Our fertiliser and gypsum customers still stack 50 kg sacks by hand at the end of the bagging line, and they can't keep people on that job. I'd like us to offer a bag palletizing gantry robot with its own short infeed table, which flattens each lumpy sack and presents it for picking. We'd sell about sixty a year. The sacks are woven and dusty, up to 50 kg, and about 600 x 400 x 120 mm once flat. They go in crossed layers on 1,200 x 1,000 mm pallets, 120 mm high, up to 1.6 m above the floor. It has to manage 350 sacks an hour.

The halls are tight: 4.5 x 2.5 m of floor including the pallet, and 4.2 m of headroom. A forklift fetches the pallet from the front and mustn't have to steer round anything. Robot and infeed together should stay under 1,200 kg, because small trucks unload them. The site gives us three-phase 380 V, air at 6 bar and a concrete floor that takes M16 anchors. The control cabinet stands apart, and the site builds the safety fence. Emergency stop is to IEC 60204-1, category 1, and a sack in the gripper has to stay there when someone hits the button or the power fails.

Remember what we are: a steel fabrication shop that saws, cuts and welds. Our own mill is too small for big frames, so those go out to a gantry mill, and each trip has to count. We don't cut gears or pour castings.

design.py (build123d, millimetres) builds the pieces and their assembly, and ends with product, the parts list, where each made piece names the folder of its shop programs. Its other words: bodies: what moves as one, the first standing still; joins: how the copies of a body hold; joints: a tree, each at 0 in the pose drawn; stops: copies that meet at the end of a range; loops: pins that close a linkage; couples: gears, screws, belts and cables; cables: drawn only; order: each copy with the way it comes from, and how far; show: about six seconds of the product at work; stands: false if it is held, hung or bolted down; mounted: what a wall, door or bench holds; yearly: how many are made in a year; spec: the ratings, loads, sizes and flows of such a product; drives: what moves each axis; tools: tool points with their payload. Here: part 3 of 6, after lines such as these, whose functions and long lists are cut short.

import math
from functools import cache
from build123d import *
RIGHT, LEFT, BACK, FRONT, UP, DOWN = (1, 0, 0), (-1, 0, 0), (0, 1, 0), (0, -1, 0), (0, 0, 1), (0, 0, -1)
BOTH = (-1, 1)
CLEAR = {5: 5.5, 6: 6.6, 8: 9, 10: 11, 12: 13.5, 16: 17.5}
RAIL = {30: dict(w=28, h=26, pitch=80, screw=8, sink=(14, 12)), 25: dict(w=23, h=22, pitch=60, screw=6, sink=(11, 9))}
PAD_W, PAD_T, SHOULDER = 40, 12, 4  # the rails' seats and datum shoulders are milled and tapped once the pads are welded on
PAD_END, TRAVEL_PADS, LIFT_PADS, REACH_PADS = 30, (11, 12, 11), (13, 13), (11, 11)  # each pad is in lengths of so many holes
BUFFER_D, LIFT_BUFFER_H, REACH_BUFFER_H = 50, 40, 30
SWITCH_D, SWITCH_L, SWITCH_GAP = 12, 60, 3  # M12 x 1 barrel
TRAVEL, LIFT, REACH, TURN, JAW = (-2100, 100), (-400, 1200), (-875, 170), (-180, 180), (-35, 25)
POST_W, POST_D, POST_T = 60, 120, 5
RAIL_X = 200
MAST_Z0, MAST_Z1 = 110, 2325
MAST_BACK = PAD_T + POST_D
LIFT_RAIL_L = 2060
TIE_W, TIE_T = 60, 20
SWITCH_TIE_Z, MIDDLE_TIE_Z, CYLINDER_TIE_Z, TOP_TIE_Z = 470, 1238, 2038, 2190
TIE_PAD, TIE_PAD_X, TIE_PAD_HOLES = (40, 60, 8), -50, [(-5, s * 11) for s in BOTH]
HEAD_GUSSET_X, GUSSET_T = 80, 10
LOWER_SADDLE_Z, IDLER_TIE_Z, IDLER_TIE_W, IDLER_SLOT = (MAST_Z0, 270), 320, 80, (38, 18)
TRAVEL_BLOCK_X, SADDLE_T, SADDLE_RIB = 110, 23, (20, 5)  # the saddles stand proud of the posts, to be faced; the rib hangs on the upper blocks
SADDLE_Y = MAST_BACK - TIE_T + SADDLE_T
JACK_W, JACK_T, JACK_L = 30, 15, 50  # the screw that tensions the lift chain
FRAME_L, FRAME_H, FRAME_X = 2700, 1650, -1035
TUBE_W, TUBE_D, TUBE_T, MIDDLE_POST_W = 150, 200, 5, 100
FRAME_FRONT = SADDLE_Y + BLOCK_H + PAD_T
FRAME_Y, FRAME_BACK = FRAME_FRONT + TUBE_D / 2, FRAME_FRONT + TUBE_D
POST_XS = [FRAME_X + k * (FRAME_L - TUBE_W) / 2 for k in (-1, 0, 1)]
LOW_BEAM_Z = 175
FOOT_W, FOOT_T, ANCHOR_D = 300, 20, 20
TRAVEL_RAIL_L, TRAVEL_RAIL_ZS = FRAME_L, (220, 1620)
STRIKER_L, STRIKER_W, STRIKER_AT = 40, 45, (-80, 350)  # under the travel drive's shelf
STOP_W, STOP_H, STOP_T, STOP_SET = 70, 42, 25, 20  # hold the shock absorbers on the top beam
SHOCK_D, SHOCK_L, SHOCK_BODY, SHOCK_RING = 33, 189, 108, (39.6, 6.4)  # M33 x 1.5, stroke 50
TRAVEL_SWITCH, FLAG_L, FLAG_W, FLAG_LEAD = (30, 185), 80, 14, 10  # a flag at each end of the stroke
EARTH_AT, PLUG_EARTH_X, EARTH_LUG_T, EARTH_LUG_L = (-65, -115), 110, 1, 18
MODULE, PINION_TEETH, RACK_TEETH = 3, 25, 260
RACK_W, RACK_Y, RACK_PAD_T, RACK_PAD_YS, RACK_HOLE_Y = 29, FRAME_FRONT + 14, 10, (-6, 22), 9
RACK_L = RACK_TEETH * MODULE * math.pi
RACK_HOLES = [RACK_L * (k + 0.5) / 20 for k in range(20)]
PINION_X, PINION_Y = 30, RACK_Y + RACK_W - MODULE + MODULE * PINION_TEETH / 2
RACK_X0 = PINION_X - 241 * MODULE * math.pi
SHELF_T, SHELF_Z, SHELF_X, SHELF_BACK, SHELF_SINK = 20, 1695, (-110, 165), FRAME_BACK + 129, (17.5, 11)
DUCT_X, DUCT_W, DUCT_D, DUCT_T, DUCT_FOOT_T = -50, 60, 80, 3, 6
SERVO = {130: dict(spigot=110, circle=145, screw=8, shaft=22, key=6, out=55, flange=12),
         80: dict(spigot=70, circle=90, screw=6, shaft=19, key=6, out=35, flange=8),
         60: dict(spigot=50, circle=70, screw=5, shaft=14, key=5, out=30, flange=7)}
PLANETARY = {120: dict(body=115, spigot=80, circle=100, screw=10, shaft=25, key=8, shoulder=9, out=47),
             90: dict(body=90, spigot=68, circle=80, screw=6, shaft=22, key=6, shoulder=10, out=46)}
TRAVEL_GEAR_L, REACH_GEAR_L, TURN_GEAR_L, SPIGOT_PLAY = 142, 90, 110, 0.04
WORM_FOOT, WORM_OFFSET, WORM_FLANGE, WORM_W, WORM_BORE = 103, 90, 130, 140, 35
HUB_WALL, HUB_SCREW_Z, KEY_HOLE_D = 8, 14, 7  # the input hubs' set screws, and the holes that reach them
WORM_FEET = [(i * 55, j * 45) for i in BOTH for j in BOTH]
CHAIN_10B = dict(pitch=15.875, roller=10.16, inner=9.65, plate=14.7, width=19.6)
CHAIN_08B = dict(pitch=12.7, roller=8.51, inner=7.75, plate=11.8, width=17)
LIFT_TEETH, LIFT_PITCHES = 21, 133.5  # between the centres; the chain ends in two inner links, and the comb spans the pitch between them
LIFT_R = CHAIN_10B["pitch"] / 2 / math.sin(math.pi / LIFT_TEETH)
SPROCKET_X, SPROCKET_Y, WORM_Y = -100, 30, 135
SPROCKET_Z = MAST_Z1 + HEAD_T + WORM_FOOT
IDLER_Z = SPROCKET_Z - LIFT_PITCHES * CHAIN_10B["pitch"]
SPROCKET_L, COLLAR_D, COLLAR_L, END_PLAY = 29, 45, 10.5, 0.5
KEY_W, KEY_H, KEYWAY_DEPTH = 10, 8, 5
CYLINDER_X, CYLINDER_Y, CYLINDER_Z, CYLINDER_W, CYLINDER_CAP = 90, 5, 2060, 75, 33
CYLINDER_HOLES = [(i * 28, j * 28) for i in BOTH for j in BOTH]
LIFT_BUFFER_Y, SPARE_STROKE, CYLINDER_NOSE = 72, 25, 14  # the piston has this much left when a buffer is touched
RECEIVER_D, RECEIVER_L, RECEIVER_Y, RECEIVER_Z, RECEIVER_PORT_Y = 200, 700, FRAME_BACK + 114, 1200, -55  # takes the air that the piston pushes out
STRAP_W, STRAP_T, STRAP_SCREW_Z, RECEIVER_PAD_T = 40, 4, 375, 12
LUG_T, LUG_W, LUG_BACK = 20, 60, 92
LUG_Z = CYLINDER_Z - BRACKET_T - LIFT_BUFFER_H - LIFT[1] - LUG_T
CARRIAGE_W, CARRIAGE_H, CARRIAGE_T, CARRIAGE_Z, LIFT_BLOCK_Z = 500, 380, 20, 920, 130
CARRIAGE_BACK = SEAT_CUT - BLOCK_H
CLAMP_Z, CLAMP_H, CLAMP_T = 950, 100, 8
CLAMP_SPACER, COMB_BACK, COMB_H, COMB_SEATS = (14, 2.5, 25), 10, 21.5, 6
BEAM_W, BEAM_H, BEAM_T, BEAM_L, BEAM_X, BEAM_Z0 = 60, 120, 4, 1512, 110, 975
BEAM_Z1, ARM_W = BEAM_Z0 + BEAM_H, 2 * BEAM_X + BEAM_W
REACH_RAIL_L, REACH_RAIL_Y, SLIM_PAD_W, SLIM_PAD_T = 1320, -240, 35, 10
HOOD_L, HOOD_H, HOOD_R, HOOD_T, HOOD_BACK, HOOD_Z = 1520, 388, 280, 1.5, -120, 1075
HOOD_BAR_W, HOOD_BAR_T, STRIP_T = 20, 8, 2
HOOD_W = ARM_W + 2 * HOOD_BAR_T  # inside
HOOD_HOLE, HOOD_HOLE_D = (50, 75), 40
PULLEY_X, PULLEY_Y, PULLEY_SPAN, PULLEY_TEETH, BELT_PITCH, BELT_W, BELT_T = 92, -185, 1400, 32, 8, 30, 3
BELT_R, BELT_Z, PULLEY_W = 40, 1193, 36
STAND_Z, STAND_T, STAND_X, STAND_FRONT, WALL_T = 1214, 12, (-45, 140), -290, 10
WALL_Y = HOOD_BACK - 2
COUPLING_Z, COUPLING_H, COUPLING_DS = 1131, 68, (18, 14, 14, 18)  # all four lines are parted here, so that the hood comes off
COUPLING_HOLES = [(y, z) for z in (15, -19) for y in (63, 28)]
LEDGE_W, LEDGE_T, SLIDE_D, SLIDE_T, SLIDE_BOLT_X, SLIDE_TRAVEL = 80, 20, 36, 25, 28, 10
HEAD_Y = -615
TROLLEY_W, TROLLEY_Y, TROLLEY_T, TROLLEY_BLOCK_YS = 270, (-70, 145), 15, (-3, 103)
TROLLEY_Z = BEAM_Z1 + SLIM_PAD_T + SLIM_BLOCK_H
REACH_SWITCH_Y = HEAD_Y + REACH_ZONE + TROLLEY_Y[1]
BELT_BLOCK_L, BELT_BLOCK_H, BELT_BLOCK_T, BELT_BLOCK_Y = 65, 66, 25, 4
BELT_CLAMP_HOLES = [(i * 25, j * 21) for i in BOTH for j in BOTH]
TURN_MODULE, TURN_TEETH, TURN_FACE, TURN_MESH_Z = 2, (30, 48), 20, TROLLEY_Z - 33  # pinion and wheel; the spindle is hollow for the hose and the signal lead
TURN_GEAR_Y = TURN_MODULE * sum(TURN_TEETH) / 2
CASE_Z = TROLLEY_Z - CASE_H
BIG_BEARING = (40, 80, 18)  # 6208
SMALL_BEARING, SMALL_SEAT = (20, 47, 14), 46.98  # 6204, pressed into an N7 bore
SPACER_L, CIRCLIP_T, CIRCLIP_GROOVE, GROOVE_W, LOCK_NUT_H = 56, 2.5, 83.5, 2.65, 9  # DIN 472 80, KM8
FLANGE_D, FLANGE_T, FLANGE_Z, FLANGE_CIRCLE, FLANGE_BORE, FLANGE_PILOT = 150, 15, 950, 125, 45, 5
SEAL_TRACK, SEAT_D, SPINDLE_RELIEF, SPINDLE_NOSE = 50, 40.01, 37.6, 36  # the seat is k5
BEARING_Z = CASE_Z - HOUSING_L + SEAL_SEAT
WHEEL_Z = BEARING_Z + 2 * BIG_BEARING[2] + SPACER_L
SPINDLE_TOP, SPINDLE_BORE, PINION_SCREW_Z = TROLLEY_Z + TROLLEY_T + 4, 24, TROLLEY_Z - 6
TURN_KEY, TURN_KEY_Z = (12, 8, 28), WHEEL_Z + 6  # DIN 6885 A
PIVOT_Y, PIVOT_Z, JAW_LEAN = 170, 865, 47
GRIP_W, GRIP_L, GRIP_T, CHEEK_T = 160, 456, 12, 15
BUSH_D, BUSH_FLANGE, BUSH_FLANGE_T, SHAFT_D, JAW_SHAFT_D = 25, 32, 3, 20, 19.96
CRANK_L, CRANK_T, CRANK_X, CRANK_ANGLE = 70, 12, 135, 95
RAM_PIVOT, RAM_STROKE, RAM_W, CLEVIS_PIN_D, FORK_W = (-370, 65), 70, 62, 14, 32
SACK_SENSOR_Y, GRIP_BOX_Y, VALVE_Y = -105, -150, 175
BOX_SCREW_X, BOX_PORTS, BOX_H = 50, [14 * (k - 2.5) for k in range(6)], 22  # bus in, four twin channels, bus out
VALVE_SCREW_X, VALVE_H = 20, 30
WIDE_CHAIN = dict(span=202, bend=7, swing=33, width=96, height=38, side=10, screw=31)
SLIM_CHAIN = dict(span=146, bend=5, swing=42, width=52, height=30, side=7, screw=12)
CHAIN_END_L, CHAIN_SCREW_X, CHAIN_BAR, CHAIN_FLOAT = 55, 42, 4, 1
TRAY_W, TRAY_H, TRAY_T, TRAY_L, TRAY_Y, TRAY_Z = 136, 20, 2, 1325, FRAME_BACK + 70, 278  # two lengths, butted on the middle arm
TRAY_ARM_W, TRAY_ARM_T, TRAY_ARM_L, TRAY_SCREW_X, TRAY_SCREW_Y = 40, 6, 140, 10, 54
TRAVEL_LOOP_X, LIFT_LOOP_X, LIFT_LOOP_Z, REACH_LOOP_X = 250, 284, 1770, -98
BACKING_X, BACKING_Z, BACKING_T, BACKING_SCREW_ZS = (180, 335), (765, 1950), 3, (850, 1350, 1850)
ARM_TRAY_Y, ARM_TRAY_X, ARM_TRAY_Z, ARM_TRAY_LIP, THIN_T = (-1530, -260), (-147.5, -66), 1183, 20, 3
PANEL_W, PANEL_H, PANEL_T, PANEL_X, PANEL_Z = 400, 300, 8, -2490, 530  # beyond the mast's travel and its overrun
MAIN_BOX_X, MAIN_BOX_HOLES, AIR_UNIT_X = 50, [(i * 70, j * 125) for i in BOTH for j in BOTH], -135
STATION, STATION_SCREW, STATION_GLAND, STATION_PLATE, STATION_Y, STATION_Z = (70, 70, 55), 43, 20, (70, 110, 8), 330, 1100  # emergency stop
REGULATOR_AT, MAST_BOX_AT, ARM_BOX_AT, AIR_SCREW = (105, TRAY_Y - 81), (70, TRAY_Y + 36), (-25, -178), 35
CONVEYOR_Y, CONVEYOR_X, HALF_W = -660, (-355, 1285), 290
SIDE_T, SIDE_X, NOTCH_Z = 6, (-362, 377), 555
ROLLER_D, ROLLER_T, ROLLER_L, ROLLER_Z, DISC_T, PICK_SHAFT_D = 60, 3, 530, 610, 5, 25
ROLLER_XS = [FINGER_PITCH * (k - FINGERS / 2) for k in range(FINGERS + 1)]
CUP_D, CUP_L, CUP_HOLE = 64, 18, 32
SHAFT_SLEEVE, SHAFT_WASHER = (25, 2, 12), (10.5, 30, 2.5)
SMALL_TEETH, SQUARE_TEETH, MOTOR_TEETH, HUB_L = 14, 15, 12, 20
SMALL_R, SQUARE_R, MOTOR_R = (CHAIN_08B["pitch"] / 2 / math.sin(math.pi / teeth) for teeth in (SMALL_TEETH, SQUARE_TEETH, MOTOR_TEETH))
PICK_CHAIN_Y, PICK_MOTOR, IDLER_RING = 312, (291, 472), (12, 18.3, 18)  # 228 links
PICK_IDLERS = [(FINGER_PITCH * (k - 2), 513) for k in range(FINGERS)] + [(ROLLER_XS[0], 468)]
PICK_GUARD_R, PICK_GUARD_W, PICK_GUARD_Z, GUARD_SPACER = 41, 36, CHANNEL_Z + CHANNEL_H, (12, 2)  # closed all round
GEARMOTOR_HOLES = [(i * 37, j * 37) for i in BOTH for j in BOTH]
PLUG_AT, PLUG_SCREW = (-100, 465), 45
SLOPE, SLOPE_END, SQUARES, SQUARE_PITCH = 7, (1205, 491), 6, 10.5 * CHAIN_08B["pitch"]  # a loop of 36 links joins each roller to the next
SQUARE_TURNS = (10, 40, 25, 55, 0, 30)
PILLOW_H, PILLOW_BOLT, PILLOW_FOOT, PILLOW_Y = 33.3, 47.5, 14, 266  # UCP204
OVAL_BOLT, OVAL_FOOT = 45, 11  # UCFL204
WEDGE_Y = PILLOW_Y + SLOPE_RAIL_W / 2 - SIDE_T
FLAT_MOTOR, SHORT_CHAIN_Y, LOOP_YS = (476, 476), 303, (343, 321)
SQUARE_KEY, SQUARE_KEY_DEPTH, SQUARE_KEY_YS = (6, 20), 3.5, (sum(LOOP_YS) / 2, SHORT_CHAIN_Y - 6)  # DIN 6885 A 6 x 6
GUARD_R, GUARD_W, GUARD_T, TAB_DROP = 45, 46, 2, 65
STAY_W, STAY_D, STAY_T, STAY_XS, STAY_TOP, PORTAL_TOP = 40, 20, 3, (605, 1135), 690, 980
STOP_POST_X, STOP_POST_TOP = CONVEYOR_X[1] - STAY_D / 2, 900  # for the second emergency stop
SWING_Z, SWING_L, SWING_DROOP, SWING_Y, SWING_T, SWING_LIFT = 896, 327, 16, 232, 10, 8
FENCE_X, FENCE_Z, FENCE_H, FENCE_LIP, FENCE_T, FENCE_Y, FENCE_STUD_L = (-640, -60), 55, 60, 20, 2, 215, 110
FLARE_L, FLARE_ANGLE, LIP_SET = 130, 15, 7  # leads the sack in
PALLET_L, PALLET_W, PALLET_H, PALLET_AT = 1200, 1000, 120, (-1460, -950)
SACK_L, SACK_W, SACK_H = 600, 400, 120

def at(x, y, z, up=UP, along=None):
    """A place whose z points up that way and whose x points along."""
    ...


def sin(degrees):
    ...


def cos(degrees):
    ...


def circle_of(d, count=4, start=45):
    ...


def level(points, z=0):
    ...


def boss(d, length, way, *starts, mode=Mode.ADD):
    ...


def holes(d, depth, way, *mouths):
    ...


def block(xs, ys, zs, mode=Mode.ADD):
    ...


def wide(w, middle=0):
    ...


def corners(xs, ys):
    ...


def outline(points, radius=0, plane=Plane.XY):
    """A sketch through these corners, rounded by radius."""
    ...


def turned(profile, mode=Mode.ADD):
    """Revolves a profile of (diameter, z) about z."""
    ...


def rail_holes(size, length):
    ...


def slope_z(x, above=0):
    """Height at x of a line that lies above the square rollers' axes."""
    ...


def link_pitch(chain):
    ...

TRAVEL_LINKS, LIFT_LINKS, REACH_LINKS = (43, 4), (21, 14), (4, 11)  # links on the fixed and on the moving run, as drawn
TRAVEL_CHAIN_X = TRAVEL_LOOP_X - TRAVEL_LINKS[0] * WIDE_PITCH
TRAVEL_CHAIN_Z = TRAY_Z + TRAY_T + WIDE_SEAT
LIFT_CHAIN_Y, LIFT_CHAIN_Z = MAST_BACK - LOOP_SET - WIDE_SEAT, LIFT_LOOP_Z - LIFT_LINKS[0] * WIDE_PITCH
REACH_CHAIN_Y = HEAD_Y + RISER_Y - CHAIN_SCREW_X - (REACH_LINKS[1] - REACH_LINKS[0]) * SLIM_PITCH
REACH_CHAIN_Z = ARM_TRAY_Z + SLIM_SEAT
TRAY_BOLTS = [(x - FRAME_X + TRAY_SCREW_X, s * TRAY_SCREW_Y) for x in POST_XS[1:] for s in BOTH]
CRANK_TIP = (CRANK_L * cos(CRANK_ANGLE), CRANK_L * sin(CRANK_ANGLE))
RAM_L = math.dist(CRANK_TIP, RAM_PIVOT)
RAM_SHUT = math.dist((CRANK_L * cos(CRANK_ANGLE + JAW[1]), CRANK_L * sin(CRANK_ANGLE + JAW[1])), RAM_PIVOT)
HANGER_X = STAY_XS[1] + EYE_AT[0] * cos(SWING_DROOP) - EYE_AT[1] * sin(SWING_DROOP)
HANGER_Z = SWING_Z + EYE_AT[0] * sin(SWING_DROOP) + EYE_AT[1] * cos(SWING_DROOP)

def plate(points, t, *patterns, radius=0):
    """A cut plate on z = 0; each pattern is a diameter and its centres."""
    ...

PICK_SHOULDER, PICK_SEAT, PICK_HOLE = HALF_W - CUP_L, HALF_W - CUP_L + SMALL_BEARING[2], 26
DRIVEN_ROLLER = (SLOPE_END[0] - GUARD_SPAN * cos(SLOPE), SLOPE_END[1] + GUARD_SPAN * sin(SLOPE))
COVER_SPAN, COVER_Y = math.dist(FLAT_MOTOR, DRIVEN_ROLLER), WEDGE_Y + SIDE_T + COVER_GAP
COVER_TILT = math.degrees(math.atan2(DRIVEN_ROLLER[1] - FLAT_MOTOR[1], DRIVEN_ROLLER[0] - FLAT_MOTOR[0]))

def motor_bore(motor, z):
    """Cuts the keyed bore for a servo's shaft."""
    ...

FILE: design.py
@cache
def make_worm_case():
    """z is the output axis; the motor sits on +x."""
    f, servo = WORM_FOOT, SERVO[130]
    with BuildPart() as part:
        extrude(outline(corners(wide(2 * f), (-f, WORM_OFFSET + 45)), 16), 55, both=True)
        block(wide(160), (-f, 14 - f), wide(120))
        turned([(0, -67), (90, -67), (110, -62), (184, -62), (184, 62), (110, 62), (90, 67), (0, 67)])
        boss(13, 5, UP, *level(circle_of(164, 8, 22.5), 62), *level(circle_of(164, 8, 22.5), -67))
        boss(84, f + WORM_FLANGE, RIGHT, (-f - 4, WORM_OFFSET, 0))
        block((WORM_FLANGE - 18, WORM_FLANGE), wide(130, WORM_OFFSET), wide(130))
        holes(151, 33, UP, (0, 0, -16.5))
        holes(50.1, WORM_W, UP, (0, 0, -WORM_W / 2))
        holes(28.1, WORM_FLANGE + 85, LEFT, (WORM_FLANGE, WORM_OFFSET, 0))
        holes(38.1, 62, LEFT, (WORM_FLANGE, WORM_OFFSET, 0))
        holes(KEY_HOLE_D, 70, DOWN, (WORM_FLANGE - HUB_SCREW_Z, WORM_OFFSET, 0))
        holes(servo["spigot"], 4, LEFT, (WORM_FLANGE, WORM_OFFSET, 0))
        holes(servo["screw"], 18, LEFT, *[(WORM_FLANGE, WORM_OFFSET + y, z) for y, z in circle_of(servo["circle"])])
        holes(12, 24, BACK, *[(x, -f, z) for x, z in WORM_FEET])
    return part.part


def keyed_bore(d, key, z0, length, depth=3.3):
    holes(d, length, UP, (0, 0, z0))
    block((0, d / 2 + depth), wide(key), (z0, z0 + length), Mode.SUBTRACT)


@cache
def make_worm_wheel():
    with BuildPart() as part:
        boss(50, WORM_W, UP, (0, 0, -WORM_W / 2))
        boss(150, 32, UP, (0, 0, -16))
        keyed_bore(WORM_BORE, KEY_W, -WORM_W / 2, WORM_W)
    return part.part


@cache
def make_worm():
    """z = 0 is the motor's face."""
    with BuildPart() as part:
        turned([(0, 5), (38, 5), (38, 61.5), (28, 61.5), (28, WORM_FLANGE + 84.5), (0, WORM_FLANGE + 84.5)])
        motor_bore(130, 0)
        holes(6, 20, RIGHT, (0, 0, HUB_SCREW_Z))
    return part.part


@cache
def gearmotor_case(length):
    with BuildPart() as part:
        extrude(outline(corners(wide(90), wide(90)), 6), -80)
        turned([(0, -length), (78, -length), (88, 10 - length), (88, -80), (0, -80)])
        boss(34, 7, UP, (0, 0, 0))
        holes(15.1, 57.5, DOWN, (0, 0, 7))
        holes(6, 16, DOWN, *level(GEARMOTOR_HOLES))
    return part.part


@cache
def gearmotor_shaft():
    with BuildPart() as part:
        boss(15, 88, UP, (0, 0, -50))
        block(wide(5), (-9.5, 0), (15, 35))  # key
    return part.part

# ---------------------------------------------------------------- bought: gears, chains and belt

@cache
def make_rack():
    pitch, line, flank = MODULE * math.pi, RACK_W - MODULE, math.tan(math.radians(20))
    root, tip = pitch / 4 - 1.25 * MODULE * flank + 0.05, pitch / 4 + MODULE * flank + 0.05
    floor = line - 1.25 * MODULE
    teeth = [(k * pitch + x, y) for k in range(RACK_TEETH) for x, y in ((root, floor), (tip, RACK_W), (pitch - tip, RACK_W), (pitch - root, floor))]
    with BuildPart() as part:
        extrude(outline([(RACK_L, floor), (RACK_L, 0), (0, 0), (0, floor), *teeth]), RACK_W)
        holes(CLEAR[8], RACK_W, DOWN, *[(x, RACK_HOLE_Y, RACK_W) for x in RACK_HOLES])
        holes(14, 8.5, DOWN, *[(x, RACK_HOLE_Y, RACK_W) for x in RACK_HOLES])
    return part.part


def spur_teeth(module, teeth, z, width, first=-90):
    """A toothed disc from z upward; first is the angle of a tooth."""
    r = module * teeth / 2
    base, root = r * cos(20), r - 1.25 * module

    def involute(radius):
        angle = math.acos(base / max(radius, base))
        return math.degrees(math.tan(angle) - angle)

    radii = [root, max(base, root + module / 2), r - module / 3, r + module / 3, r + module]
    flank = [(radius, 90 / teeth - 0.1 + involute(r) - involute(radius)) for radius in radii]
    tooth = [(radius, -half) for radius, half in flank] + flank[::-1]
    points = [(radius * cos(a), radius * sin(a)) for k in range(teeth) for radius, half in tooth for a in [360 * k / teeth + first + half]]
    extrude(outline(points, plane=Plane.XY.offset(z)), width)


@cache
def make_pinion():
    """In the reducer's coordinates."""
    gear = PLANETARY[120]
    with BuildPart() as part:
        spur_teeth(MODULE, PINION_TEETH, 25, 28)
        boss(50, 25 - gear["shoulder"], UP, (0, 0, gear["shoulder"]))
        keyed_bore(gear["shaft"], gear["key"], 0, 55)
        holes(40, 10, UP, (0, 0, gear["out"] + END_PLAY))
    return part.part


PINION_HUB, PINION_SCREW = 40, TROLLEY_Z + TROLLEY_T - PINION_SCREW_Z


@cache
def make_turn_pinion():
    """In the reducer's coordinates."""
    gear, drop = PLANETARY[90], TROLLEY_Z + TROLLEY_T - TURN_MESH_Z - TURN_FACE
    with BuildPart() as part:
        spur_teeth(TURN_MODULE, TURN_TEETH[0], drop, TURN_FACE)
        boss(PINION_HUB, drop - gear["shoulder"], UP, (0, 0, gear["shoulder"]))
        keyed_bore(gear["shaft"], gear["key"], 0, drop + TURN_FACE, 2.8)
        holes(6, PINION_HUB, LEFT, (0, 0, PINION_SCREW))
    return part.part


@cache
def make_turn_wheel():
    hub = TURN_MESH_Z - WHEEL_Z
    with BuildPart() as part:
        spur_teeth(TURN_MODULE, TURN_TEETH[1], hub, TURN_FACE, 180 / TURN_TEETH[1])
        turned([(0, 0), (SEAL_TRACK, 0), (60, 5), (60, hub), (0, hub)])
        keyed_bore(BIG_BEARING[0], TURN_KEY[0], 0, hub + TURN_FACE)
    return part.part


def sprocket_teeth(chain, teeth, z=0):
    """The toothed disc, centred on that z."""
    r, seat, step = chain["pitch"] / 2 / sin(180 / teeth), chain["roller"] / 2, 360 / teeth
    shape = [(r - seat, -0.1), (r - seat, 0.1), (r - 0.3 * seat, 0.3), (r + 0.9 * seat, 0.45), (r + 0.9 * seat, 0.55), (r - 0.3 * seat, 0.7)]
    extrude(outline([(radius * cos(step * (k + f)), radius * sin(step * (k + f))) for k in range(teeth) for radius, f in shape], plane=Plane.XY.offset(z)),
            chain["inner"] / 2 - 0.3, both=True)


SPROCKET_FACE = 4.5


@cache
def make_lift_sprocket():
    with BuildPart() as part:
        sprocket_teeth(CHAIN_10B, LIFT_TEETH)
        boss(70, SPROCKET_L, DOWN, (0, 0, SPROCKET_FACE))
        keyed_bore(WORM_BORE, KEY_W, -SPROCKET_L, 2 * SPROCKET_L)
    return part.part


@cache
def make_idler_sprocket():
    with BuildPart() as part:
        sprocket_teeth(CHAIN_10B, LIFT_TEETH)
        boss(64, SMALL_BEARING[2] + 2, DOWN, (0, 0, SMALL_BEARING[2] / 2))
        holes(SMALL_SEAT, SMALL_BEARING[2], DOWN, (0, 0, SMALL_BEARING[2] / 2))
        holes(42, 20, DOWN, (0, 0, 0))
    return part.part


SET_SCREW_Z, ROW_GAP = 10.5, LOOP_YS[0] - LOOP_YS[1]
SPROCKET_HUB = {MOTOR_TEETH: 33, SMALL_TEETH: 41, SQUARE_TEETH: 45}
SMALL_KEYS = {15: (5, 2.3), SHAFT_D: (SQUARE_KEY[0], 2.8)}  # the keyway of each bore


@cache
def small_sprocket(teeth, bore, keyed=True, rows=1):
    with BuildPart() as part:
        for k in range(rows):
            sprocket_teeth(CHAIN_08B, teeth, k * ROW_GAP)
        boss(SPROCKET_HUB[teeth], ROW_GAP if rows > 1 else HUB_L - 3.6, UP, (0, 0, 0))
        holes(bore, 3 * HUB_L, UP, (0, 0, -HUB_L))
        holes(6, SPROCKET_HUB[teeth], BACK, (0, 0, SET_SCREW_Z))
        if keyed:
            w, depth = SMALL_KEYS[bore]
            block(wide(w), (-bore / 2 - depth, 0), (-HUB_L, 2 * HUB_L), Mode.SUBTRACT)
        else:
            holes(6, SPROCKET_HUB[teeth], LEFT, (0, 0, SET_SCREW_Z))
    return part.part


@cache
def make_pick_idler():
    """With its bearing's outer ring, balls and seals."""
    with BuildPart() as part:
        sprocket_teeth(CHAIN_08B, SMALL_TEETH)
        boss(40, 12, UP, (0, 0, -6))
        holes(IDLER_RING[1] + 0.1, 12, UP, (0, 0, -6))
    return part.part


def chain_path(wheels, step):
    """Points and headings along a closed chain round wheels (x, y, r); r < 0 where it passes the other way round."""
    pairs = list(zip(wheels, [*wheels[1:], wheels[0]]))
    headings = [math.atan2(b[1] - a[1], b[0] - a[0]) - math.asin((b[2] - a[2]) / math.dist(a[:2], b[:2])) for a, b in pairs]
    stretches = []
    for (a, b), heading, following in zip(pairs, headings, [*headings[1:], headings[0]]):
        turn = (following - heading) % math.tau - math.tau * (b[2] < 0)
        stretches += [(math.sqrt(math.dist(a[:2], b[:2]) ** 2 - (b[2] - a[2]) ** 2), a, heading, 0), (turn * b[2], b, heading, turn)]
    total = sum(stretch[0] for stretch in stretches)
    count, path = 2 * round(total / step / 2), []
    for k in range(count):
        s = total * k / count
        for length, (x, y, r), heading, turn in stretches:
            if s < length:
                a, run = heading + turn * s / length, 0 if turn else s
                path.append((x + r * math.sin(a) + run * math.cos(a), y - r * math.cos(a) + run * math.sin(a), a))
                break
            s -= length
    return path


def roller_chain(chain, wheels, combed=(0, 0)):
    """Waisted side plates and rollers as one piece; the rollers between a sprocket's teeth are left out."""
    path = chain_path(wheels, chain["pitch"] / 2)
    halves = [chain["plate"] / 2 * (0.75 if k % 2 else 1) for k in range(len(path))]
    outer, inner = ([(x + s * h * math.sin(a), y - s * h * math.cos(a)) for (x, y, a), h in zip(path, halves)] for s in (1, -1))
    rollers = [(x, y) for x, y, _ in path[::2] if all(math.dist((x, y), w[:2]) > abs(w[2]) + chain["roller"] for w in wheels)
               and not (x > 0 and combed[0] < y < combed[1])]
    band = Face(Wire.make_polygon(outer), [Wire.make_polygon(inner)])
    with BuildPart() as part:
        for s in BOTH:
            extrude(Pos(0, 0, s * chain["inner"] / 2) * band, (chain["width"] - chain["inner"]) / 2, dir=(0, 0, s), clean=False)
        boss(0.8 * chain["roller"], chain["inner"], UP, *level(rollers, -chain["inner"] / 2))
    return part.part


@cache
def make_lift_chain():
    # The chain runs with the carriage; it is drawn standing still, so its rollers are left out where the comb travels
    combed = [CLAMP_Z - SPROCKET_Z + end + s * (CLAMP_H / 2 + CHAIN_10B["roller"]) for end, s in zip(LIFT, BOTH)]
    return roller_chain(CHAIN_10B, [(0, 0, LIFT_R), (0, IDLER_Z - SPROCKET_Z, LIFT_R)], combed)


@cache
def make_pick_chain():
    weave = [w for x, idler in zip(ROLLER_XS[:0:-1], PICK_IDLERS[-2::-1]) for w in ((x, ROLLER_Z, SMALL_R), (*idler, -SMALL_R))]
    return roller_chain(CHAIN_08B, weave + [(ROLLER_XS[0], ROLLER_Z, SMALL_R), (*PICK_IDLERS[-1], SMALL_R), (*PICK_MOTOR, SMALL_R)])


@cache
def make_loop_chain():
    return roller_chain(CHAIN_08B, [(0, 0, SQUARE_R), (-SQUARE_PITCH, 0, SQUARE_R)])


@cache
def make_short_chain():
    return roller_chain(CHAIN_08B, [(*DRIVEN_ROLLER, SQUARE_R), (*FLAT_MOTOR, MOTOR_R)])


def flanged_pulley():
    """Centred on z = 0; the teeth are left off."""
    w, d = PULLEY_W / 2, 2 * BELT_R
    turned([(0, -w), (d + 8, -w), (d + 8, 1.5 - w), (d, 2 - w), (d, w - 2), (d + 8, w - 1.5), (d + 8, w), (0, w)])


PULLEY_DROP = STAND_Z + STAND_T - BELT_Z


@cache
def make_drive_pulley():
    gear = PLANETARY[90]
    with BuildPart() as part:
        flanged_pulley()
        boss(40, PULLEY_DROP - gear["shoulder"], DOWN, (0, 0, 0))
        keyed_bore(gear["shaft"], gear["key"], -PULLEY_DROP, 2 * PULLEY_DROP, 2.8)
        holes(36, PULLEY_W, UP, (0, 0, gear["out"] + END_PLAY - PULLEY_DROP))
    return part.part


@cache
def make_idler_pulley():
    with BuildPart() as part:
        flanged_pulley()
        holes(42, PULLEY_W, UP, (0, 0, -PULLEY_W / 2))
        holes(SMALL_SEAT, SMALL_BEARING[2], UP, (0, 0, -PULLEY_W / 2), (0, 0, PULLEY_W / 2 - SMALL_BEARING[2]))
    return part.part


@cache
def make_reach_belt():  # its teeth and those of its clamp plate are left off
    with BuildPart() as part:
        with BuildSketch():
            SlotCenterToCenter(PULLEY_SPAN, 2 * (BELT_R + BELT_T))
            SlotCenterToCenter(PULLEY_SPAN, 2 * BELT_R, mode=Mode.SUBTRACT)
        extrude(amount=BELT_W / 2, both=True)
    return part.part


@cache
def make_belt_clamp():
    return plate(corners(wide(BELT_BLOCK_L), wide(58)), CLAMP_T, (CLEAR[6], BELT_CLAMP_HOLES), radius=3)


# ---------------------------------------------------------------- bought: cable chains

def chain_cheeks(chain, xs, hole=None, pin=None):
    """Both side walls of a link, with an eye at one x and a pin at another."""
    r, w, side = chain["height"] / 2, chain["width"] / 2, chain["side"]
    for s in BOTH:
        inside, middle, outside = s * (w - side), s * (w - side / 2), s * w
        block(xs, wide(2 * r), (inside, outside))
        for x, way, kept, relieved in ((hole, 1, outside, inside), (pin, -1, inside, outside)):
            if x is not None:
                depth, toward = side / 2 + 0.15, (0, 0, math.copysign(1, middle - relieved))
                boss(2 * r, side, (0, 0, s), (x, 0, inside))
                holes(2 * r + 0.6, depth, toward, (x, 0, relieved))
                block((x, x + way * 12), wide(2 * r), (relieved, relieved + toward[2] * depth), Mode.SUBTRACT)
        if hole is not None:
            holes(0.7 * r + 0.4, side, (0, 0, s), (hole, 0, inside))
        if pin is not None:
            boss(0.7 * r, side, (0, 0, s), (pin, 0, inside))


def chain_link(chain):
    pitch, r = link_pitch(chain), chain["height"] / 2
    with BuildPart() as part:
        chain_cheeks(chain, (0, pitch), hole=0, pin=pitch)
        for s in BOTH:
            block(wide(16, pitch / 2), (s * (r - CHAIN_BAR), s * r), wide(chain["width"] - 2 * chain["side"]))
    return part.part


@cache
def make_wide_link():
    return chain_link(WIDE_CHAIN)


@cache
def make_slim_link():
    return chain_link(SLIM_CHAIN)


def chain_end(chain, way):
    """The fixed end (way -1) has pins, the moving end (way 1) eyes."""
    r = chain["height"] / 2
    with BuildPart() as part:
        chain_cheeks(chain, (0, way * CHAIN_END_L), **{"hole" if way > 0 else "pin": 0})
        block((way * (r + 8), way * CHAIN_END_L), (-r - CHAIN_FLOAT, CHAIN_BAR - r), wide(chain["width"]))
        holes(CLEAR[6], CHAIN_BAR + CHAIN_FLOAT, BACK, *[(way * CHAIN_SCREW_X, -r - CHAIN_FLOAT, s * chain["screw"]) for s in BOTH])
    return part.part


# ---------------------------------------------------------------- bought: pneumatics and electrics

PISTON_L = 34
BARREL_L = LIFT[1] - LIFT[0] + 2 * SPARE_STROKE + PISTON_L
PISTON_Z = CYLINDER_Z + CYLINDER_CAP + SPARE_STROKE - LIFT[0] - LUG_Z


@cache
def make_balance_cylinder():
    with BuildPart() as part:
        extrude(outline(corners(wide(CYLINDER_W - 2), wide(CYLINDER_W - 2)), 20), BARREL_L + CYLINDER_CAP)
        for z in (0, BARREL_L + CYLINDER_CAP):
            extrude(outline(corners(wide(CYLINDER_W), wide(CYLINDER_W)), 5, Plane.XY.offset(z)), CYLINDER_CAP)
            boss(18, 14, LEFT, (-CYLINDER_W / 2, 0, z + CYLINDER_CAP / 2))  # air port; a silencer at the top
        boss(20, 14, BACK, (0, CYLINDER_W / 2, CYLINDER_CAP / 2))  # to the receiver
        boss(40, CYLINDER_NOSE, DOWN, (0, 0, 0))
        holes(63, BARREL_L, UP, (0, 0, CYLINDER_CAP))
        holes(20.1, CYLINDER_CAP + CYLINDER_NOSE, UP, (0, 0, -CYLINDER_NOSE))
        holes(8, 16, UP, *level(CYLINDER_HOLES))
    return part.part


RECEIVER_OFFSET = RECEIVER_D / 2 + STRAP_T - 1


@cache
def make_air_receiver():
    """x = 0 is the face of its strap."""
    with BuildPart() as part:
        boss(RECEIVER_D, RECEIVER_L, UP, (-RECEIVER_OFFSET, 0, -RECEIVER_L / 2))
        fillet(part.edges().filter_by(GeomType.CIRCLE), 0.3 * RECEIVER_D)
        block((-STRAP_T, 0), wide(STRAP_W), wide(2 * STRAP_SCREW_Z + 30))
        boss(20, 34, UP, (-RECEIVER_OFFSET, RECEIVER_PORT_Y, RECEIVER_L / 2 - 20))
        boss(18, 45, UP, (-RECEIVER_OFFSET, 0, RECEIVER_L / 2))  # safety valve
        boss(16, 25, DOWN, (-RECEIVER_OFFSET, 0, -RECEIVER_L / 2))  # drain
        holes(CLEAR[8], STRAP_T, LEFT, *[(0, 0, s * STRAP_SCREW_Z) for s in BOTH])
    return part.part


@cache
def make_cylinder_rod():
    """z = 0 is the underside of the lug that it pulls on."""
    with BuildPart() as part:
        turned([(0, -12), (16, -12), (16, LUG_T + 10), (20, LUG_T + 10), (20, PISTON_Z), (62.9, PISTON_Z), (62.9, PISTON_Z + PISTON_L), (0, PISTON_Z + PISTON_L)])
    return part.part


RAM_TUBE, RAM_CAP, RAM_PISTON, REED_L = (60, 167), 28, 36, 28  # along the ram from its rear pin
REED_XS = (RAM_TUBE[0] + 4 + REED_L, RAM_TUBE[1] - 12 - REED_L)  # where the leads leave the switches for open and for shut


def fork(xs, throat):
    block(xs, wide(28), wide(FORK_W))
    block(throat, wide(28), wide(CRANK_T + 0.4), Mode.SUBTRACT)
    holes(CLEVIS_PIN_D, FORK_W, UP, (0, 0, -FORK_W / 2))


@cache
def make_ram():
    length = RAM_TUBE[1] - RAM_TUBE[0]
    with BuildPart() as part:
        fork((-14, RAM_TUBE[0] - RAM_CAP), (-14, 20))
        for x in (RAM_TUBE[0] - RAM_CAP, RAM_TUBE[1]):
            extrude(outline(corners(wide(RAM_W), wide(RAM_W)), 5, Plane.YZ.offset(x)), RAM_CAP)
            boss(16, 12, DOWN, (x + RAM_CAP / 2, 0, -RAM_W / 2))
        boss(56, length, RIGHT, (RAM_TUBE[0], 0, 0))
        boss(8, length, RIGHT, *[(RAM_TUBE[0], y, z) for y, z in circle_of(62)])
        for x, s in zip(REED_XS, BOTH):
            block((x, x + s * REED_L), (-35, -24), wide(12))
        boss(38, 16, RIGHT, (RAM_TUBE[1] + RAM_CAP, 0, 0))
        holes(50, length, RIGHT, (RAM_TUBE[0], 0, 0))
        holes(20.1, RAM_CAP + 16, RIGHT, (RAM_TUBE[1], 0, 0))
    return part.part


@cache
def make_ram_rod():
    """x = 0 is the pin of its fork."""
    tail = RAM_TUBE[0] + 0.5 - RAM_SHUT
    with BuildPart() as part:
        fork((-58, 15), (-32, 15))
        boss(20, -58 - tail, RIGHT, (tail, 0, 0))
        boss(49.9, RAM_PISTON, RIGHT, (tail, 0, 0))
        boss(26, 8, LEFT, (-58, 0, 0))
    return part.part


VALVE_PORTS = (-44, -30, 0, 30, 44)


@cache
def make_jaw_valve():
    with BuildPart() as part:
        block(wide(120), wide(22), (0, VALVE_H))
        boss(12, 8, BACK, *[(x, 11, 18) for x in VALVE_PORTS])
        holes(CLEAR[5], VALVE_H, UP, *[(s * VALVE_SCREW_X, 0, 0) for s in BOTH])
    return part.part


def air_foot(y=0):
    extrude(outline(corners(wide(2 * AIR_SCREW + 20), (-20, y + 20)), 4), 3)
    holes(CLEAR[6], 3, UP, *[(s * AIR_SCREW, y, 0) for s in BOTH])


@cache
def make_balance_regulator():
    with BuildPart() as part:
        air_foot()
        block(wide(50), wide(50), (3, 60))
        turned([(0, 60), (48, 60), (40, 95), (30, 95), (30, 120), (0, 120)])
        boss(14, 10, BACK, (0, 25, 45))
        boss(14, 10, FRONT, (-12, -25, 45), (12, -25, 45))
    return part.part


LANES = (-21, -7, 7, 21)  # across a wide cable chain
AIR_UNIT_H = TRAY_Y + LANES[0] - FRAME_BACK - PANEL_T


@cache
def make_air_unit():
    height = AIR_UNIT_H
    with BuildPart() as part:
        air_foot(AIR_SCREW)
        block(wide(50), wide(44), (3, height + 25))
        boss(44, 130, BACK, (0, -65, height))
        boss(14, 15, BACK, (0, 65, height))
        boss(40, 14, UP, (0, 0, height + 25))
        block((-60, 55), wide(40), wide(40, height))  # shut-off valve before it, dump valve behind it
        boss(28, 30, FRONT, (-43, -20, height))  # the shut-off's knob, for a padlock
        block(wide(22, 42), (-55, -20), wide(30, height))  # the dump valve's coil
    return part.part


MAIN_BOX, STOP_GLAND, GLAND_X, GLAND_L = (180, 220, 110), (20, 30), 30, 14


@cache
def make_connector_box():
    w, h, depth = MAIN_BOX
    with BuildPart() as part:
        extrude(outline(corners(wide(w), wide(h)), 8), depth)
        extrude(outline(corners(wide(w), wide(h + 50)), 8), 3)
        for x in (-45, 10):
            block(wide(44, x), wide(120, 20), (depth, depth + 28))  # sockets for the cabinet's leads
        boss(13, GLAND_L, BACK, *[(s * GLAND_X, h / 2, TRAY_Y + y - FRAME_BACK - PANEL_T) for s in BOTH for y in LANES])
        boss(10, 6, LEFT, (-w / 2, EARTH_AT[1] + 40, 15))  # gland for the earth wire
        boss(13, GLAND_L, FRONT, (STOP_GLAND[0], -h / 2, STOP_GLAND[1]))
        holes(CLEAR[6], 3, UP, *level(MAIN_BOX_HOLES))
    return part.part


@cache
def make_stop_station():
    w, h, depth = STATION
    with BuildPart() as part:
        extrude(outline(corners(wide(w), wide(h)), 6), depth)
        extrude(outline(corners(wide(30), wide(2 * STATION_SCREW + 16)), 4), 3)
        boss(13, GLAND_L, FRONT, (STATION_GLAND, -h / 2, depth / 2))
        holes(22, 30, DOWN, (0, 0, depth))
        holes(CLEAR[6], 3, UP, *[(0, s * STATION_SCREW, 0) for s in BOTH])
    return part.part


@cache
def make_stop_button():
    with BuildPart() as part:
        turned([(0, -16), (22, -16), (22, 0), (30, 0), (30, 14), (40, 16), (40, 24), (30, 29), (0, 30)])
    return part.part


@cache
def make_sensor_box():
    with BuildPart() as part:
        block(wide(2 * BOX_SCREW_X + 12), wide(30), (0, 6))
        block(wide(2 * BOX_SCREW_X - 16), wide(30), (0, BOX_H - 8))
        boss(10, BOX_H, UP, *[(x, 0, 0) for x in BOX_PORTS])
        holes(CLEAR[5], 6, UP, *[(s * BOX_SCREW_X, 0, 0) for s in BOTH])
    return part.part


@cache
def barrel_switch():
    """z = 0 is its sensing face."""
    with BuildPart() as part:
        turned([(0, -SWITCH_L), (9, -SWITCH_L), (SWITCH_D, 4 - SWITCH_L), (SWITCH_D, -1), (10, 0), (0, 0)])
    return part.part


@cache
def make_conveyor_plug():
    with BuildPart() as part:
        extrude(outline(corners(wide(2 * PLUG_SCREW + 18), wide(44)), 4), 5)
        extrude(outline(corners(wide(72), wide(44)), 4), 70)
        boss(10, 6, RIGHT, (36, 14, 30))  # gland for the earth wire
        holes(CLEAR[6], 5, UP, *[(s * PLUG_SCREW, 0, 0) for s in BOTH])
    return part.part


# ---------------------------------------------------------------- what the robot works on

@cache
def make_pallet():
    board = 20
    with BuildPart() as part:
        for k in range(-3, 4):
            block(wide(PALLET_L), wide(112, k * (PALLET_W - 112) / 6), (PALLET_H - board, PALLET_H))
        for k in (-1, 0, 1):
            block(wide(70, k * (PALLET_L - 70) / 2), wide(PALLET_W), (board, PALLET_H - board))
            block(wide(PALLET_L), wide(100, k * (PALLET_W - 100) / 2), (0, board))
    return part.part


@cache
def make_sack():
    with BuildPart() as part:
        for share, inset in ((0, 75), (0.08, 36), (0.27, 11), (0.5, 2), (0.73, 11), (0.92, 36), (1, 75)):
            with BuildSketch(Plane.XY.offset(share * SACK_H)):
                RectangleRounded(SACK_L - 2 - 2.6 * inset, SACK_W - 1.7 * inset, 22 + inset / 2)
        loft()
    return part.part


# ---------------------------------------------------------------- where the copies stand

def chain_places(chain, links, frame):
    """The places of a cable chain's links, and of its moving end; frame: the first pin, x toward the loop."""
    pitch, r, straight = link_pitch(chain), chain["span"] / 2, links[0]
    pins = [(k * pitch, 0) for k in range(straight)]
    pins += [(straight * pitch + r * sin(a), r - r * cos(a)) for k in range(chain["bend"]) for a in [180 * k / chain["bend"]]]
    pins += [((straight - k) * pitch, 2 * r) for k in range(links[1] + 1)]
    return [frame * Pos(*pin) * Rot(0, 0, link_angle(chain, links, k)) for k, pin in enumerate(pins)]


def link_angle(chain, links, k, stroke=0):
    """The heading of link k when the chain's moving end has gone stroke toward the loop."""
    into_bend = k + 0.5 - links[0] - stroke / 2 / link_pitch(chain)
    return min(max(into_bend, 0), chain["bend"]) * 180 / chain["bend"]


def end_screws(chain, place, way):
    return [place * at(way * CHAIN_SCREW_X, CHAIN_BAR - chain["height"] / 2, s * chain["screw"], BACK) for s in BOTH]


def spread(place, points, z=0, up=UP):
    return [place * at(x, y, z, up) for x, y in points]


def rail_screws(rails, size, length):
    return [rail * Pos(x, 0, RAIL[size]["h"] - RAIL[size]["sink"][1]) for rail in rails for x in rail_holes(size, length)]


def pads(rails, size, t, counts, count):
    """Where those lengths of the rails' pads begin that have this count of holes."""
    return [rail * Pos(sum(counts[:k]) * RAIL[size]["pitch"], 0, -t) for rail in rails for k, n in enumerate(counts) if n == count]


def motor_screws(motor, size):
    return spread(motor, circle_of(SERVO[size]["circle"]), -SERVO[size]["flange"], DOWN)


def sides(frame, x, y, half):
    """The near and the far place at that distance from the conveyor's middle, z outward and y up."""
    return [frame * at(x, y, half), frame * at(x, y, -half, DOWN, LEFT)]


FLIP = Rot(180, 0, 0)
TRAVEL_RAILS = [at(FRAME_X - TRAVEL_RAIL_L / 2, FRAME_FRONT - PAD_T, z, FRONT) for z in TRAVEL_RAIL_ZS]
LIFT_RAILS = [at(s * RAIL_X, 0, MAST_Z1 - LIFT_RAIL_L, FRONT, UP) for s in BOTH]
REACH_RAILS = [at(s * BEAM_X, REACH_RAIL_Y, BEAM_Z1 + SLIM_PAD_T, UP, FRONT) for s in BOTH]
SHOCKS = [at(STRIKER_AT[0] + end + s * STRIKER_L / 2, STRIKER_AT[1], FRAME_H + STOP_H / 2, (-s, 0, 0)) for end, s in zip(TRAVEL, BOTH)]
STOP_FACES = [p * Pos(0, 0, SHOCK_BODY - SHOCK_L - STOP_SET) for p in SHOCKS]
PANEL = at(PANEL_X, FRAME_BACK + PANEL_T, PANEL_Z, BACK)
SADDLES = [at(0, SADDLE_Y, z, FRONT) for z in TRAVEL_RAIL_ZS]
TRAVEL_GEAR = at(PINION_X, PINION_Y, SHELF_Z + SHELF_T, DOWN, LEFT)
TRAVEL_MOTOR = TRAVEL_GEAR * Pos(0, 0, -TRAVEL_GEAR_L)
WORM = at(SPROCKET_X, WORM_Y, SPROCKET_Z, FRONT)
LIFT_MOTOR = at(SPROCKET_X + WORM_FLANGE, WORM_Y, SPROCKET_Z + WORM_OFFSET, LEFT)
LIFT_AXIS = WORM * Pos(0, 0, -WORM_W / 2)
IDLER = at(SPROCKET_X, SPROCKET_Y, IDLER_Z, FRONT)
CYLINDER = at(CYLINDER_X, CYLINDER_Y, CYLINDER_Z)
BRACKET_BACK = at(CYLINDER_X, MAST_BACK - TIE_T, CYLINDER_TIE_Z, FRONT)
LEDGE_Z = LUG_Z + LIFT[0] - LIFT_BUFFER_H
JACK = at(SPROCKET_X, MAST_BACK - TIE_T - JACK_W / 2, IDLER_TIE_Z + IDLER_TIE_W / 2)
REGULATOR, MAST_BOX = at(*REGULATOR_AT, SHELF_Z + SHELF_T), at(*MAST_BOX_AT, SHELF_Z + SHELF_T)
RECEIVER = at(DUCT_X + DUCT_W / 2 + RECEIVER_PAD_T, RECEIVER_Y, RECEIVER_Z, UP, LEFT)
LINE_CLAMPS = [at(0, MAST_BACK - TIE_T, z, FRONT) for z in (MIDDLE_TIE_Z, TRAVEL_RAIL_ZS[1])]
HOOD_LINES = [(HOOD_BACK - HOOD_HOLE[0] + 7 * j, HOOD_Z + HOOD_HOLE[1] - 7 * i) for i in BOTH for j in BOTH]
CARRIAGE = at(0, CARRIAGE_BACK, CARRIAGE_Z, FRONT)
CHAIN_GRIP = at(SPROCKET_X + LIFT_R + CHAIN_10B["plate"] / 2 + COMB_BACK, SPROCKET_Y, CLAMP_Z, RIGHT)
HOOD_SIDES = [at(s * HOOD_W / 2, HOOD_BACK, HOOD_Z + HOOD_BAR_W / 2, (s, 0, 0), FRONT) for s in BOTH]
REACH_GEAR = at(PULLEY_X, PULLEY_Y, STAND_Z + STAND_T, DOWN, FRONT)
REACH_MOTOR = REACH_GEAR * Pos(0, 0, -REACH_GEAR_L)
NOSE_PULLEY = at(PULLEY_X, PULLEY_Y - PULLEY_SPAN, BELT_Z)
COUPLING_PLATE = at(0, WALL_Y - WALL_T, COUPLING_Z, LEFT, FRONT)
COUPLINGS = spread(COUPLING_PLATE, COUPLING_HOLES, 0, DOWN)
IDLER_SLIDE = at(PULLEY_X, PULLEY_Y - PULLEY_SPAN, BEAM_Z1 + LEDGE_T)
DRAW = IDLER_SLIDE * at(0, -(SLIDE_D + SLIDE_TRAVEL) / 2, SLIDE_T / 2, FRONT)
ARM_BOX = at(*ARM_BOX_AT, STAND_Z + STAND_T, UP, FRONT)
TROLLEY = at(0, HEAD_Y, TROLLEY_Z)
BELT_GRIP = at(PULLEY_X - BELT_R, HEAD_Y + BELT_BLOCK_Y, BELT_Z, RIGHT)
TURN_GEAR = at(0, HEAD_Y + TURN_GEAR_Y, TROLLEY_Z + TROLLEY_T, DOWN)
GEAR_CASE = at(0, HEAD_Y, CASE_Z)
TURN_MOTOR = TURN_GEAR * Pos(0, 0, -TURN_GEAR_L) * Rot(0, 0, 180)
RACES = [at(0, HEAD_Y, BEARING_Z + k * (BIG_BEARING[2] + SPACER_L)) for k in (0, 1)]
GRIPPER = at(0, HEAD_Y, FLANGE_Z - GRIP_T)
GRIP_BOX, VALVE = GRIPPER * at(0, GRIP_BOX_Y, 0, DOWN, LEFT), GRIPPER * at(0, VALVE_Y, 0, DOWN)
HALVES = [at(0, HEAD_Y, PIVOT_Z) * Rot(0, 0, a) for a in (0, 180)]
PIVOTS = [half * at(0, -PIVOT_Y, 0, LEFT, FRONT) for half in HALVES]
JAWS = [pivot * Rot(0, 0, JAW_LEAN) for pivot in PIVOTS]
CRANKS = [pivot * Pos(0, 0, -CRANK_X) * Rot(0, 0, CRANK_ANGLE) for pivot in PIVOTS]
RAM_TILT = math.degrees(math.atan2(CRANK_TIP[1] - RAM_PIVOT[1], CRANK_TIP[0] - RAM_PIVOT[0]))
RAMS = [pivot * Pos(*RAM_PIVOT, -CRANK_X) * Rot(0, 0, RAM_TILT) for pivot in PIVOTS]
RODS = [ram * Pos(RAM_L, 0, 0) for ram in RAMS]
TRAVEL_CHAIN = chain_places(WIDE_CHAIN, TRAVEL_LINKS, at(TRAVEL_CHAIN_X, TRAY_Y, TRAVEL_CHAIN_Z, FRONT))

LIFT_CHAIN = chain_places(WIDE_CHAIN, LIFT_LINKS, at(LIFT_LOOP_X, LIFT_CHAIN_Y, LIFT_CHAIN_Z, RIGHT, UP))
REACH_CHAIN = chain_places(SLIM_CHAIN, REACH_LINKS, at(REACH_LOOP_X, REACH_CHAIN_Y, REACH_CHAIN_Z, LEFT, FRONT))
BOLTED_ENDS = [(screw, t) for chain, end, way, t in ((WIDE_CHAIN, TRAVEL_CHAIN[0], -1, TRAY_T), (WIDE_CHAIN, LIFT_CHAIN[0], -1, BACKING_T),
                                                     (SLIM_CHAIN, REACH_CHAIN[0], -1, THIN_T), (SLIM_CHAIN, REACH_CHAIN[-1] * FLIP, 1, THIN_T))
               for screw in end_screws(chain, end, way)]
SWITCHES = [at(TRAVEL_SWITCH[0], FRAME_FRONT - FLAG_W - SWITCH_GAP, TRAVEL_SWITCH[1], BACK), at(CYLINDER_X, LUG_BACK + SWITCH_GAP, SWITCH_TIE_Z, FRONT),
            at(BEAM_X, REACH_SWITCH_Y, TROLLEY_Z + TROLLEY_T + SWITCH_GAP, DOWN)]
SWITCH_BRACKET = at(BEAM_X, REACH_SWITCH_Y, STAND_Z - WALL_T)
TABLE = at(0, CONVEYOR_Y, 0, FRONT)
RAMP = TABLE * Pos(*SLOPE_END) * Rot(0, 0, -SLOPE)
SWING = TABLE * Pos(STAY_XS[1], SWING_Z) * Rot(0, 0, SWING_DROOP)
PICK_ROLLERS = [TABLE * Pos(x, ROLLER_Z) for x in ROLLER_XS]
SQUARE_ROLLERS = [RAMP * Pos(-k * SQUARE_PITCH, 0) * Rot(0, 0, a) for k, a in enumerate(SQUARE_TURNS)]
TRANSFER, DRUM, HANGER = RAMP * Pos(-SQUARES * SQUARE_PITCH, 0), SWING * Pos(-SWING_L, 0), TABLE * Pos(HANGER_X, HANGER_Z)
GEARMOTORS = [sides(TABLE, *PICK_MOTOR, HALF_W)[1], sides(TABLE, *FLAT_MOTOR, WEDGE_Y)[0]]
MOTOR_SPROCKETS = [sides(TABLE, *PICK_MOTOR, PICK_CHAIN_Y)[1], sides(TABLE, *FLAT_MOTOR, SHORT_CHAIN_Y)[0]]
ROLLER_SPROCKETS = [sides(p, 0, 0, PICK_CHAIN_Y)[1] for p in PICK_ROLLERS]
SQUARE_SPROCKETS = [p * Pos(0, 0, LOOP_YS[1]) for p in SQUARE_ROLLERS] + [SQUARE_ROLLERS[-1] * at(0, 0, SHORT_CHAIN_Y, DOWN, LEFT)]
IDLER_SEATS = [sides(TABLE, x, z, HALF_W + SIDE_T)[1] for x, z in PICK_IDLERS]
SHAFT_ENDS = [p * Pos(0, 0, PICK_SEAT + SHAFT_SLEEVE[2]) for p in PICK_ROLLERS]
PICK_GUARD = TABLE * Pos(0, 0, -HALF_W - SIDE_T - PICK_GUARD_W)
CUPS = [p * FLIP for roller in PICK_ROLLERS for p in sides(roller, 0, 0, HALF_W)]
PILLOWS = [p for k in range(SQUARES + 1) for p in sides(RAMP, -k * SQUARE_PITCH, 0, PILLOW_Y)]
PORTAL_OVALS = [p * FLIP * Rot(0, 0, 90) for p in sides(TABLE, STAY_XS[1], SWING_Z, HALF_W)]
DRUM_FLANGES = sides(DRUM, 0, 0, SWING_Y + SWING_T)
STUDS = [p for side in zip(*[sides(TABLE, x, slope_z(x, FENCE_Z + FENCE_H / 2), HALF_W) for x in STAY_XS]) for p in side]
PILLOW_SEATS = [p * at(s * PILLOW_BOLT, PILLOW_FOOT - PILLOW_H, 0, BACK) for p in PILLOWS for s in BOTH]
SLEEVES = STUDS + [p * at(s * OVAL_BOLT, 0, 0, DOWN) for p in PORTAL_OVALS for s in BOTH]
TABS = [TABLE * Pos(x, slope_z(x, -TAB_DROP), HALF_W + STAY_D) * Rot(0, 0, -SLOPE) for x in STAY_XS]
COVER = TABLE * Pos(*DRIVEN_ROLLER, COVER_Y) * Rot(0, 0, COVER_TILT)
FLARES = [p * Rot(0, -s * FLARE_ANGLE, 0) * Pos(s * FLARE_L / 2, 0, -FENCE_T) for s, p in zip((1, -1), sides(RAMP, FENCE_X[1], FENCE_Z, FENCE_Y + FENCE_T))]
PLUG = TABLE * Pos(*PLUG_AT, -HALF_W)
STATIONS = [at(POST_XS[0] - TUBE_W / 2 - STATION_PLATE[2], STATION_Y, STATION_Z, LEFT, FRONT),
            TABLE * at(STOP_POST_X + STAY_D / 2 + STATION_PLATE[2], STOP_POST_TOP - STATION_PLATE[1] / 2, -HALF_W - STATION_PLATE[0] / 2 - 5, RIGHT, DOWN)]
EARTHS = [PANEL * Pos(*EARTH_AT), PLUG * Pos(PLUG_EARTH_X, 0) * Rot(0, 0, 90)]
LAYER = [(-SACK_W, -200, 90), (0, -200, 90), (SACK_W, -200, 90), (-SACK_L / 2, 300, 0), (SACK_L / 2, 300, 0)]
STACK = [(x, y if k % 2 else -y, k, a) for k in range(4) for x, y, a in LAYER] + [(-260, -200, 4, 90), (-SACK_L / 2, 300, 4, 0)]


def discs(rollers, length):
    return [p for roller in rollers for p in sides(roller, 0, 0, length / 2 - DISC_T - 3)]


CUP_RACES = [cup * Pos(0, 0, CUP_L - SMALL_BEARING[2]) for cup in CUPS]
FLANGE_RACES = [p * Pos(0, 0, 15) for p in PORTAL_OVALS + DRUM_FLANGES]
HUB_SCREWS = [motor * at(SERVO[size]["shaft"] / 2 + 6, 0, HUB_SCREW_Z, RIGHT)
              for motor, size in ((TRAVEL_MOTOR, 130), (LIFT_MOTOR, 130), (REACH_MOTOR, 80), (TURN_MOTOR * Rot(0, 0, 180), 60))]
IDLER_RACES = [IDLER * Pos(0, 0, -SMALL_BEARING[2] / 2), NOSE_PULLEY * Pos(0, 0, -PULLEY_W / 2), NOSE_PULLEY * Pos(0, 0, PULLEY_W / 2 - SMALL_BEARING[2])]
END_WASHERS = [IDLER * Pos(0, 0, SMALL_BEARING[2] / 2), NOSE_PULLEY * Pos(0, 0, PULLEY_W / 2), REACH_GEAR * Pos(0, 0, PLANETARY[90]["out"] + END_PLAY)]

PLACES = {
    # Frame
    "Foot": [at(x, FRAME_Y, 0) for x in POST_XS],
    "Frame post": [at(POST_XS[0], FRAME_Y, FOOT_T, FRONT, UP), at(POST_XS[2], FRAME_Y, FOOT_T, BACK, UP)],
    "Middle stub": [at(FRAME_X, FRAME_Y, FOOT_T, FRONT, UP)],
    "Low beam": [at(POST_XS[0] + TUBE_W / 2, FRAME_Y, LOW_BEAM_Z, FRONT)],
    "Middle post": [at(FRAME_X, FRAME_Y, LOW_BEAM_Z + TUBE_W / 2, FRONT, UP)],
    "Top beam": [at(FRAME_X, FRAME_Y, FRAME_H - TUBE_W / 2, FRONT)],
    "Travel pad": pads(TRAVEL_RAILS, 30, PAD_T, TRAVEL_PADS, TRAVEL_PADS[0]),
    "Middle pad": pads(TRAVEL_RAILS, 30, PAD_T, TRAVEL_PADS, TRAVEL_PADS[1]),
    "Rack pad": [at(RACK_X0 + x, RACK_Y + RACK_HOLE_Y, FRAME_H) for x in (0, RACK_L / 2)],
    "End stop": [p * Pos(0, 0, -STOP_T) for p in STOP_FACES],
    "Home flag": [at(TRAVEL_SWITCH[0] + x, FRAME_FRONT, TRAVEL_SWITCH[1], FRONT) for x in (TRAVEL[0] + FLAG_LEAD - FLAG_L, TRAVEL[1] - FLAG_LEAD)],
    "Tray arm": [at(x - TRAY_ARM_W / 2, FRAME_BACK, TRAY_Z, DOWN, BACK) for x in POST_XS],
    "Connector panel": [PANEL * Pos(0, 0, -PANEL_T)],
    "Stop plate": [STATIONS[0] * Pos(0, 0, -STATION_PLATE[2])],
    "Travel rail": TRAVEL_RAILS,
    "Travel rail screw": rail_screws(TRAVEL_RAILS, 30, TRAVEL_RAIL_L),
    "Rack": [at(RACK_X0, RACK_Y, FRAME_H + RACK_PAD_T)],
    "Rack screw": [at(RACK_X0 + x, RACK_Y + RACK_HOLE_Y, FRAME_H + RACK_PAD_T + RACK_W - 8.5) for x in RACK_HOLES],
    "Travel buffer": SHOCKS,
    "Lock ring": STOP_FACES,
    "Cable tray": [at(FRAME_X, TRAY_Y, TRAY_Z, UP, way) for way in (LEFT, RIGHT)],
    "Tray screw": [at(FRAME_X + s * x, TRAY_Y + y, TRAY_Z + TRAY_T) for s in BOTH for x, y in TRAY_BOLTS],
    "Connector box": [PANEL * Pos(MAIN_BOX_X, 0)],
    "Stop station": STATIONS,
    "Stop button": [p * Pos(0, 0, STATION[2]) for p in STATIONS],
    "Station screw": [p for station in STATIONS for p in spread(station, [(0, s * STATION_SCREW) for s in BOTH], 3)],
    "Earth lug": EARTHS,
    "Earth screw": [p * Pos(0, 0, EARTH_LUG_T) for p in EARTHS],
    "Air unit": [PANEL * Pos(AIR_UNIT_X, 0)],
    "Panel screw": spread(PANEL, [(MAIN_BOX_X + x, y) for x, y in MAIN_BOX_HOLES] + [(AIR_UNIT_X + s * AIR_SCREW, AIR_SCREW) for s in BOTH], 3),
    # Mast
    "Mast post": [at(s * RAIL_X, PAD_T + POST_D / 2, MAST_Z0, FRONT, UP) for s in BOTH],
    "Lift pad": pads(LIFT_RAILS, 30, PAD_T, LIFT_PADS, LIFT_PADS[0]),
    "Mast tie": [at(0, MAST_BACK, z, FRONT) for z in (MIDDLE_TIE_Z, TOP_TIE_Z)],
    "Tie pad": [at(TIE_PAD_X, MAST_BACK - TIE_T, TOP_TIE_Z, FRONT)],
    "Switch tie": [at(0, MAST_BACK, SWITCH_TIE_Z, FRONT)],
    "Cylinder tie": [at(0, MAST_BACK, CYLINDER_TIE_Z, FRONT)],
    "Idler tie": [at(0, MAST_BACK, IDLER_TIE_Z, FRONT)],
    "Lower saddle": SADDLES[:1],
    "Upper saddle": SADDLES[1:],
    "Jack lug": [JACK * Pos(0, 0, -JACK_T)],
    "Buffer ledge": [at(CYLINDER_X, LIFT_BUFFER_Y, LEDGE_Z - LUG_T)],
    "Head plate": [at(0, 0, MAST_Z1)],
    "Head gusset": [at(s * HEAD_GUSSET_X - GUSSET_T / 2, MAST_BACK, MAST_Z1, RIGHT) for s in BOTH],
    "Travel block": [at(s * TRAVEL_BLOCK_X, FRAME_FRONT - PAD_T, z, FRONT) for z in TRAVEL_RAIL_ZS for s in BOTH],
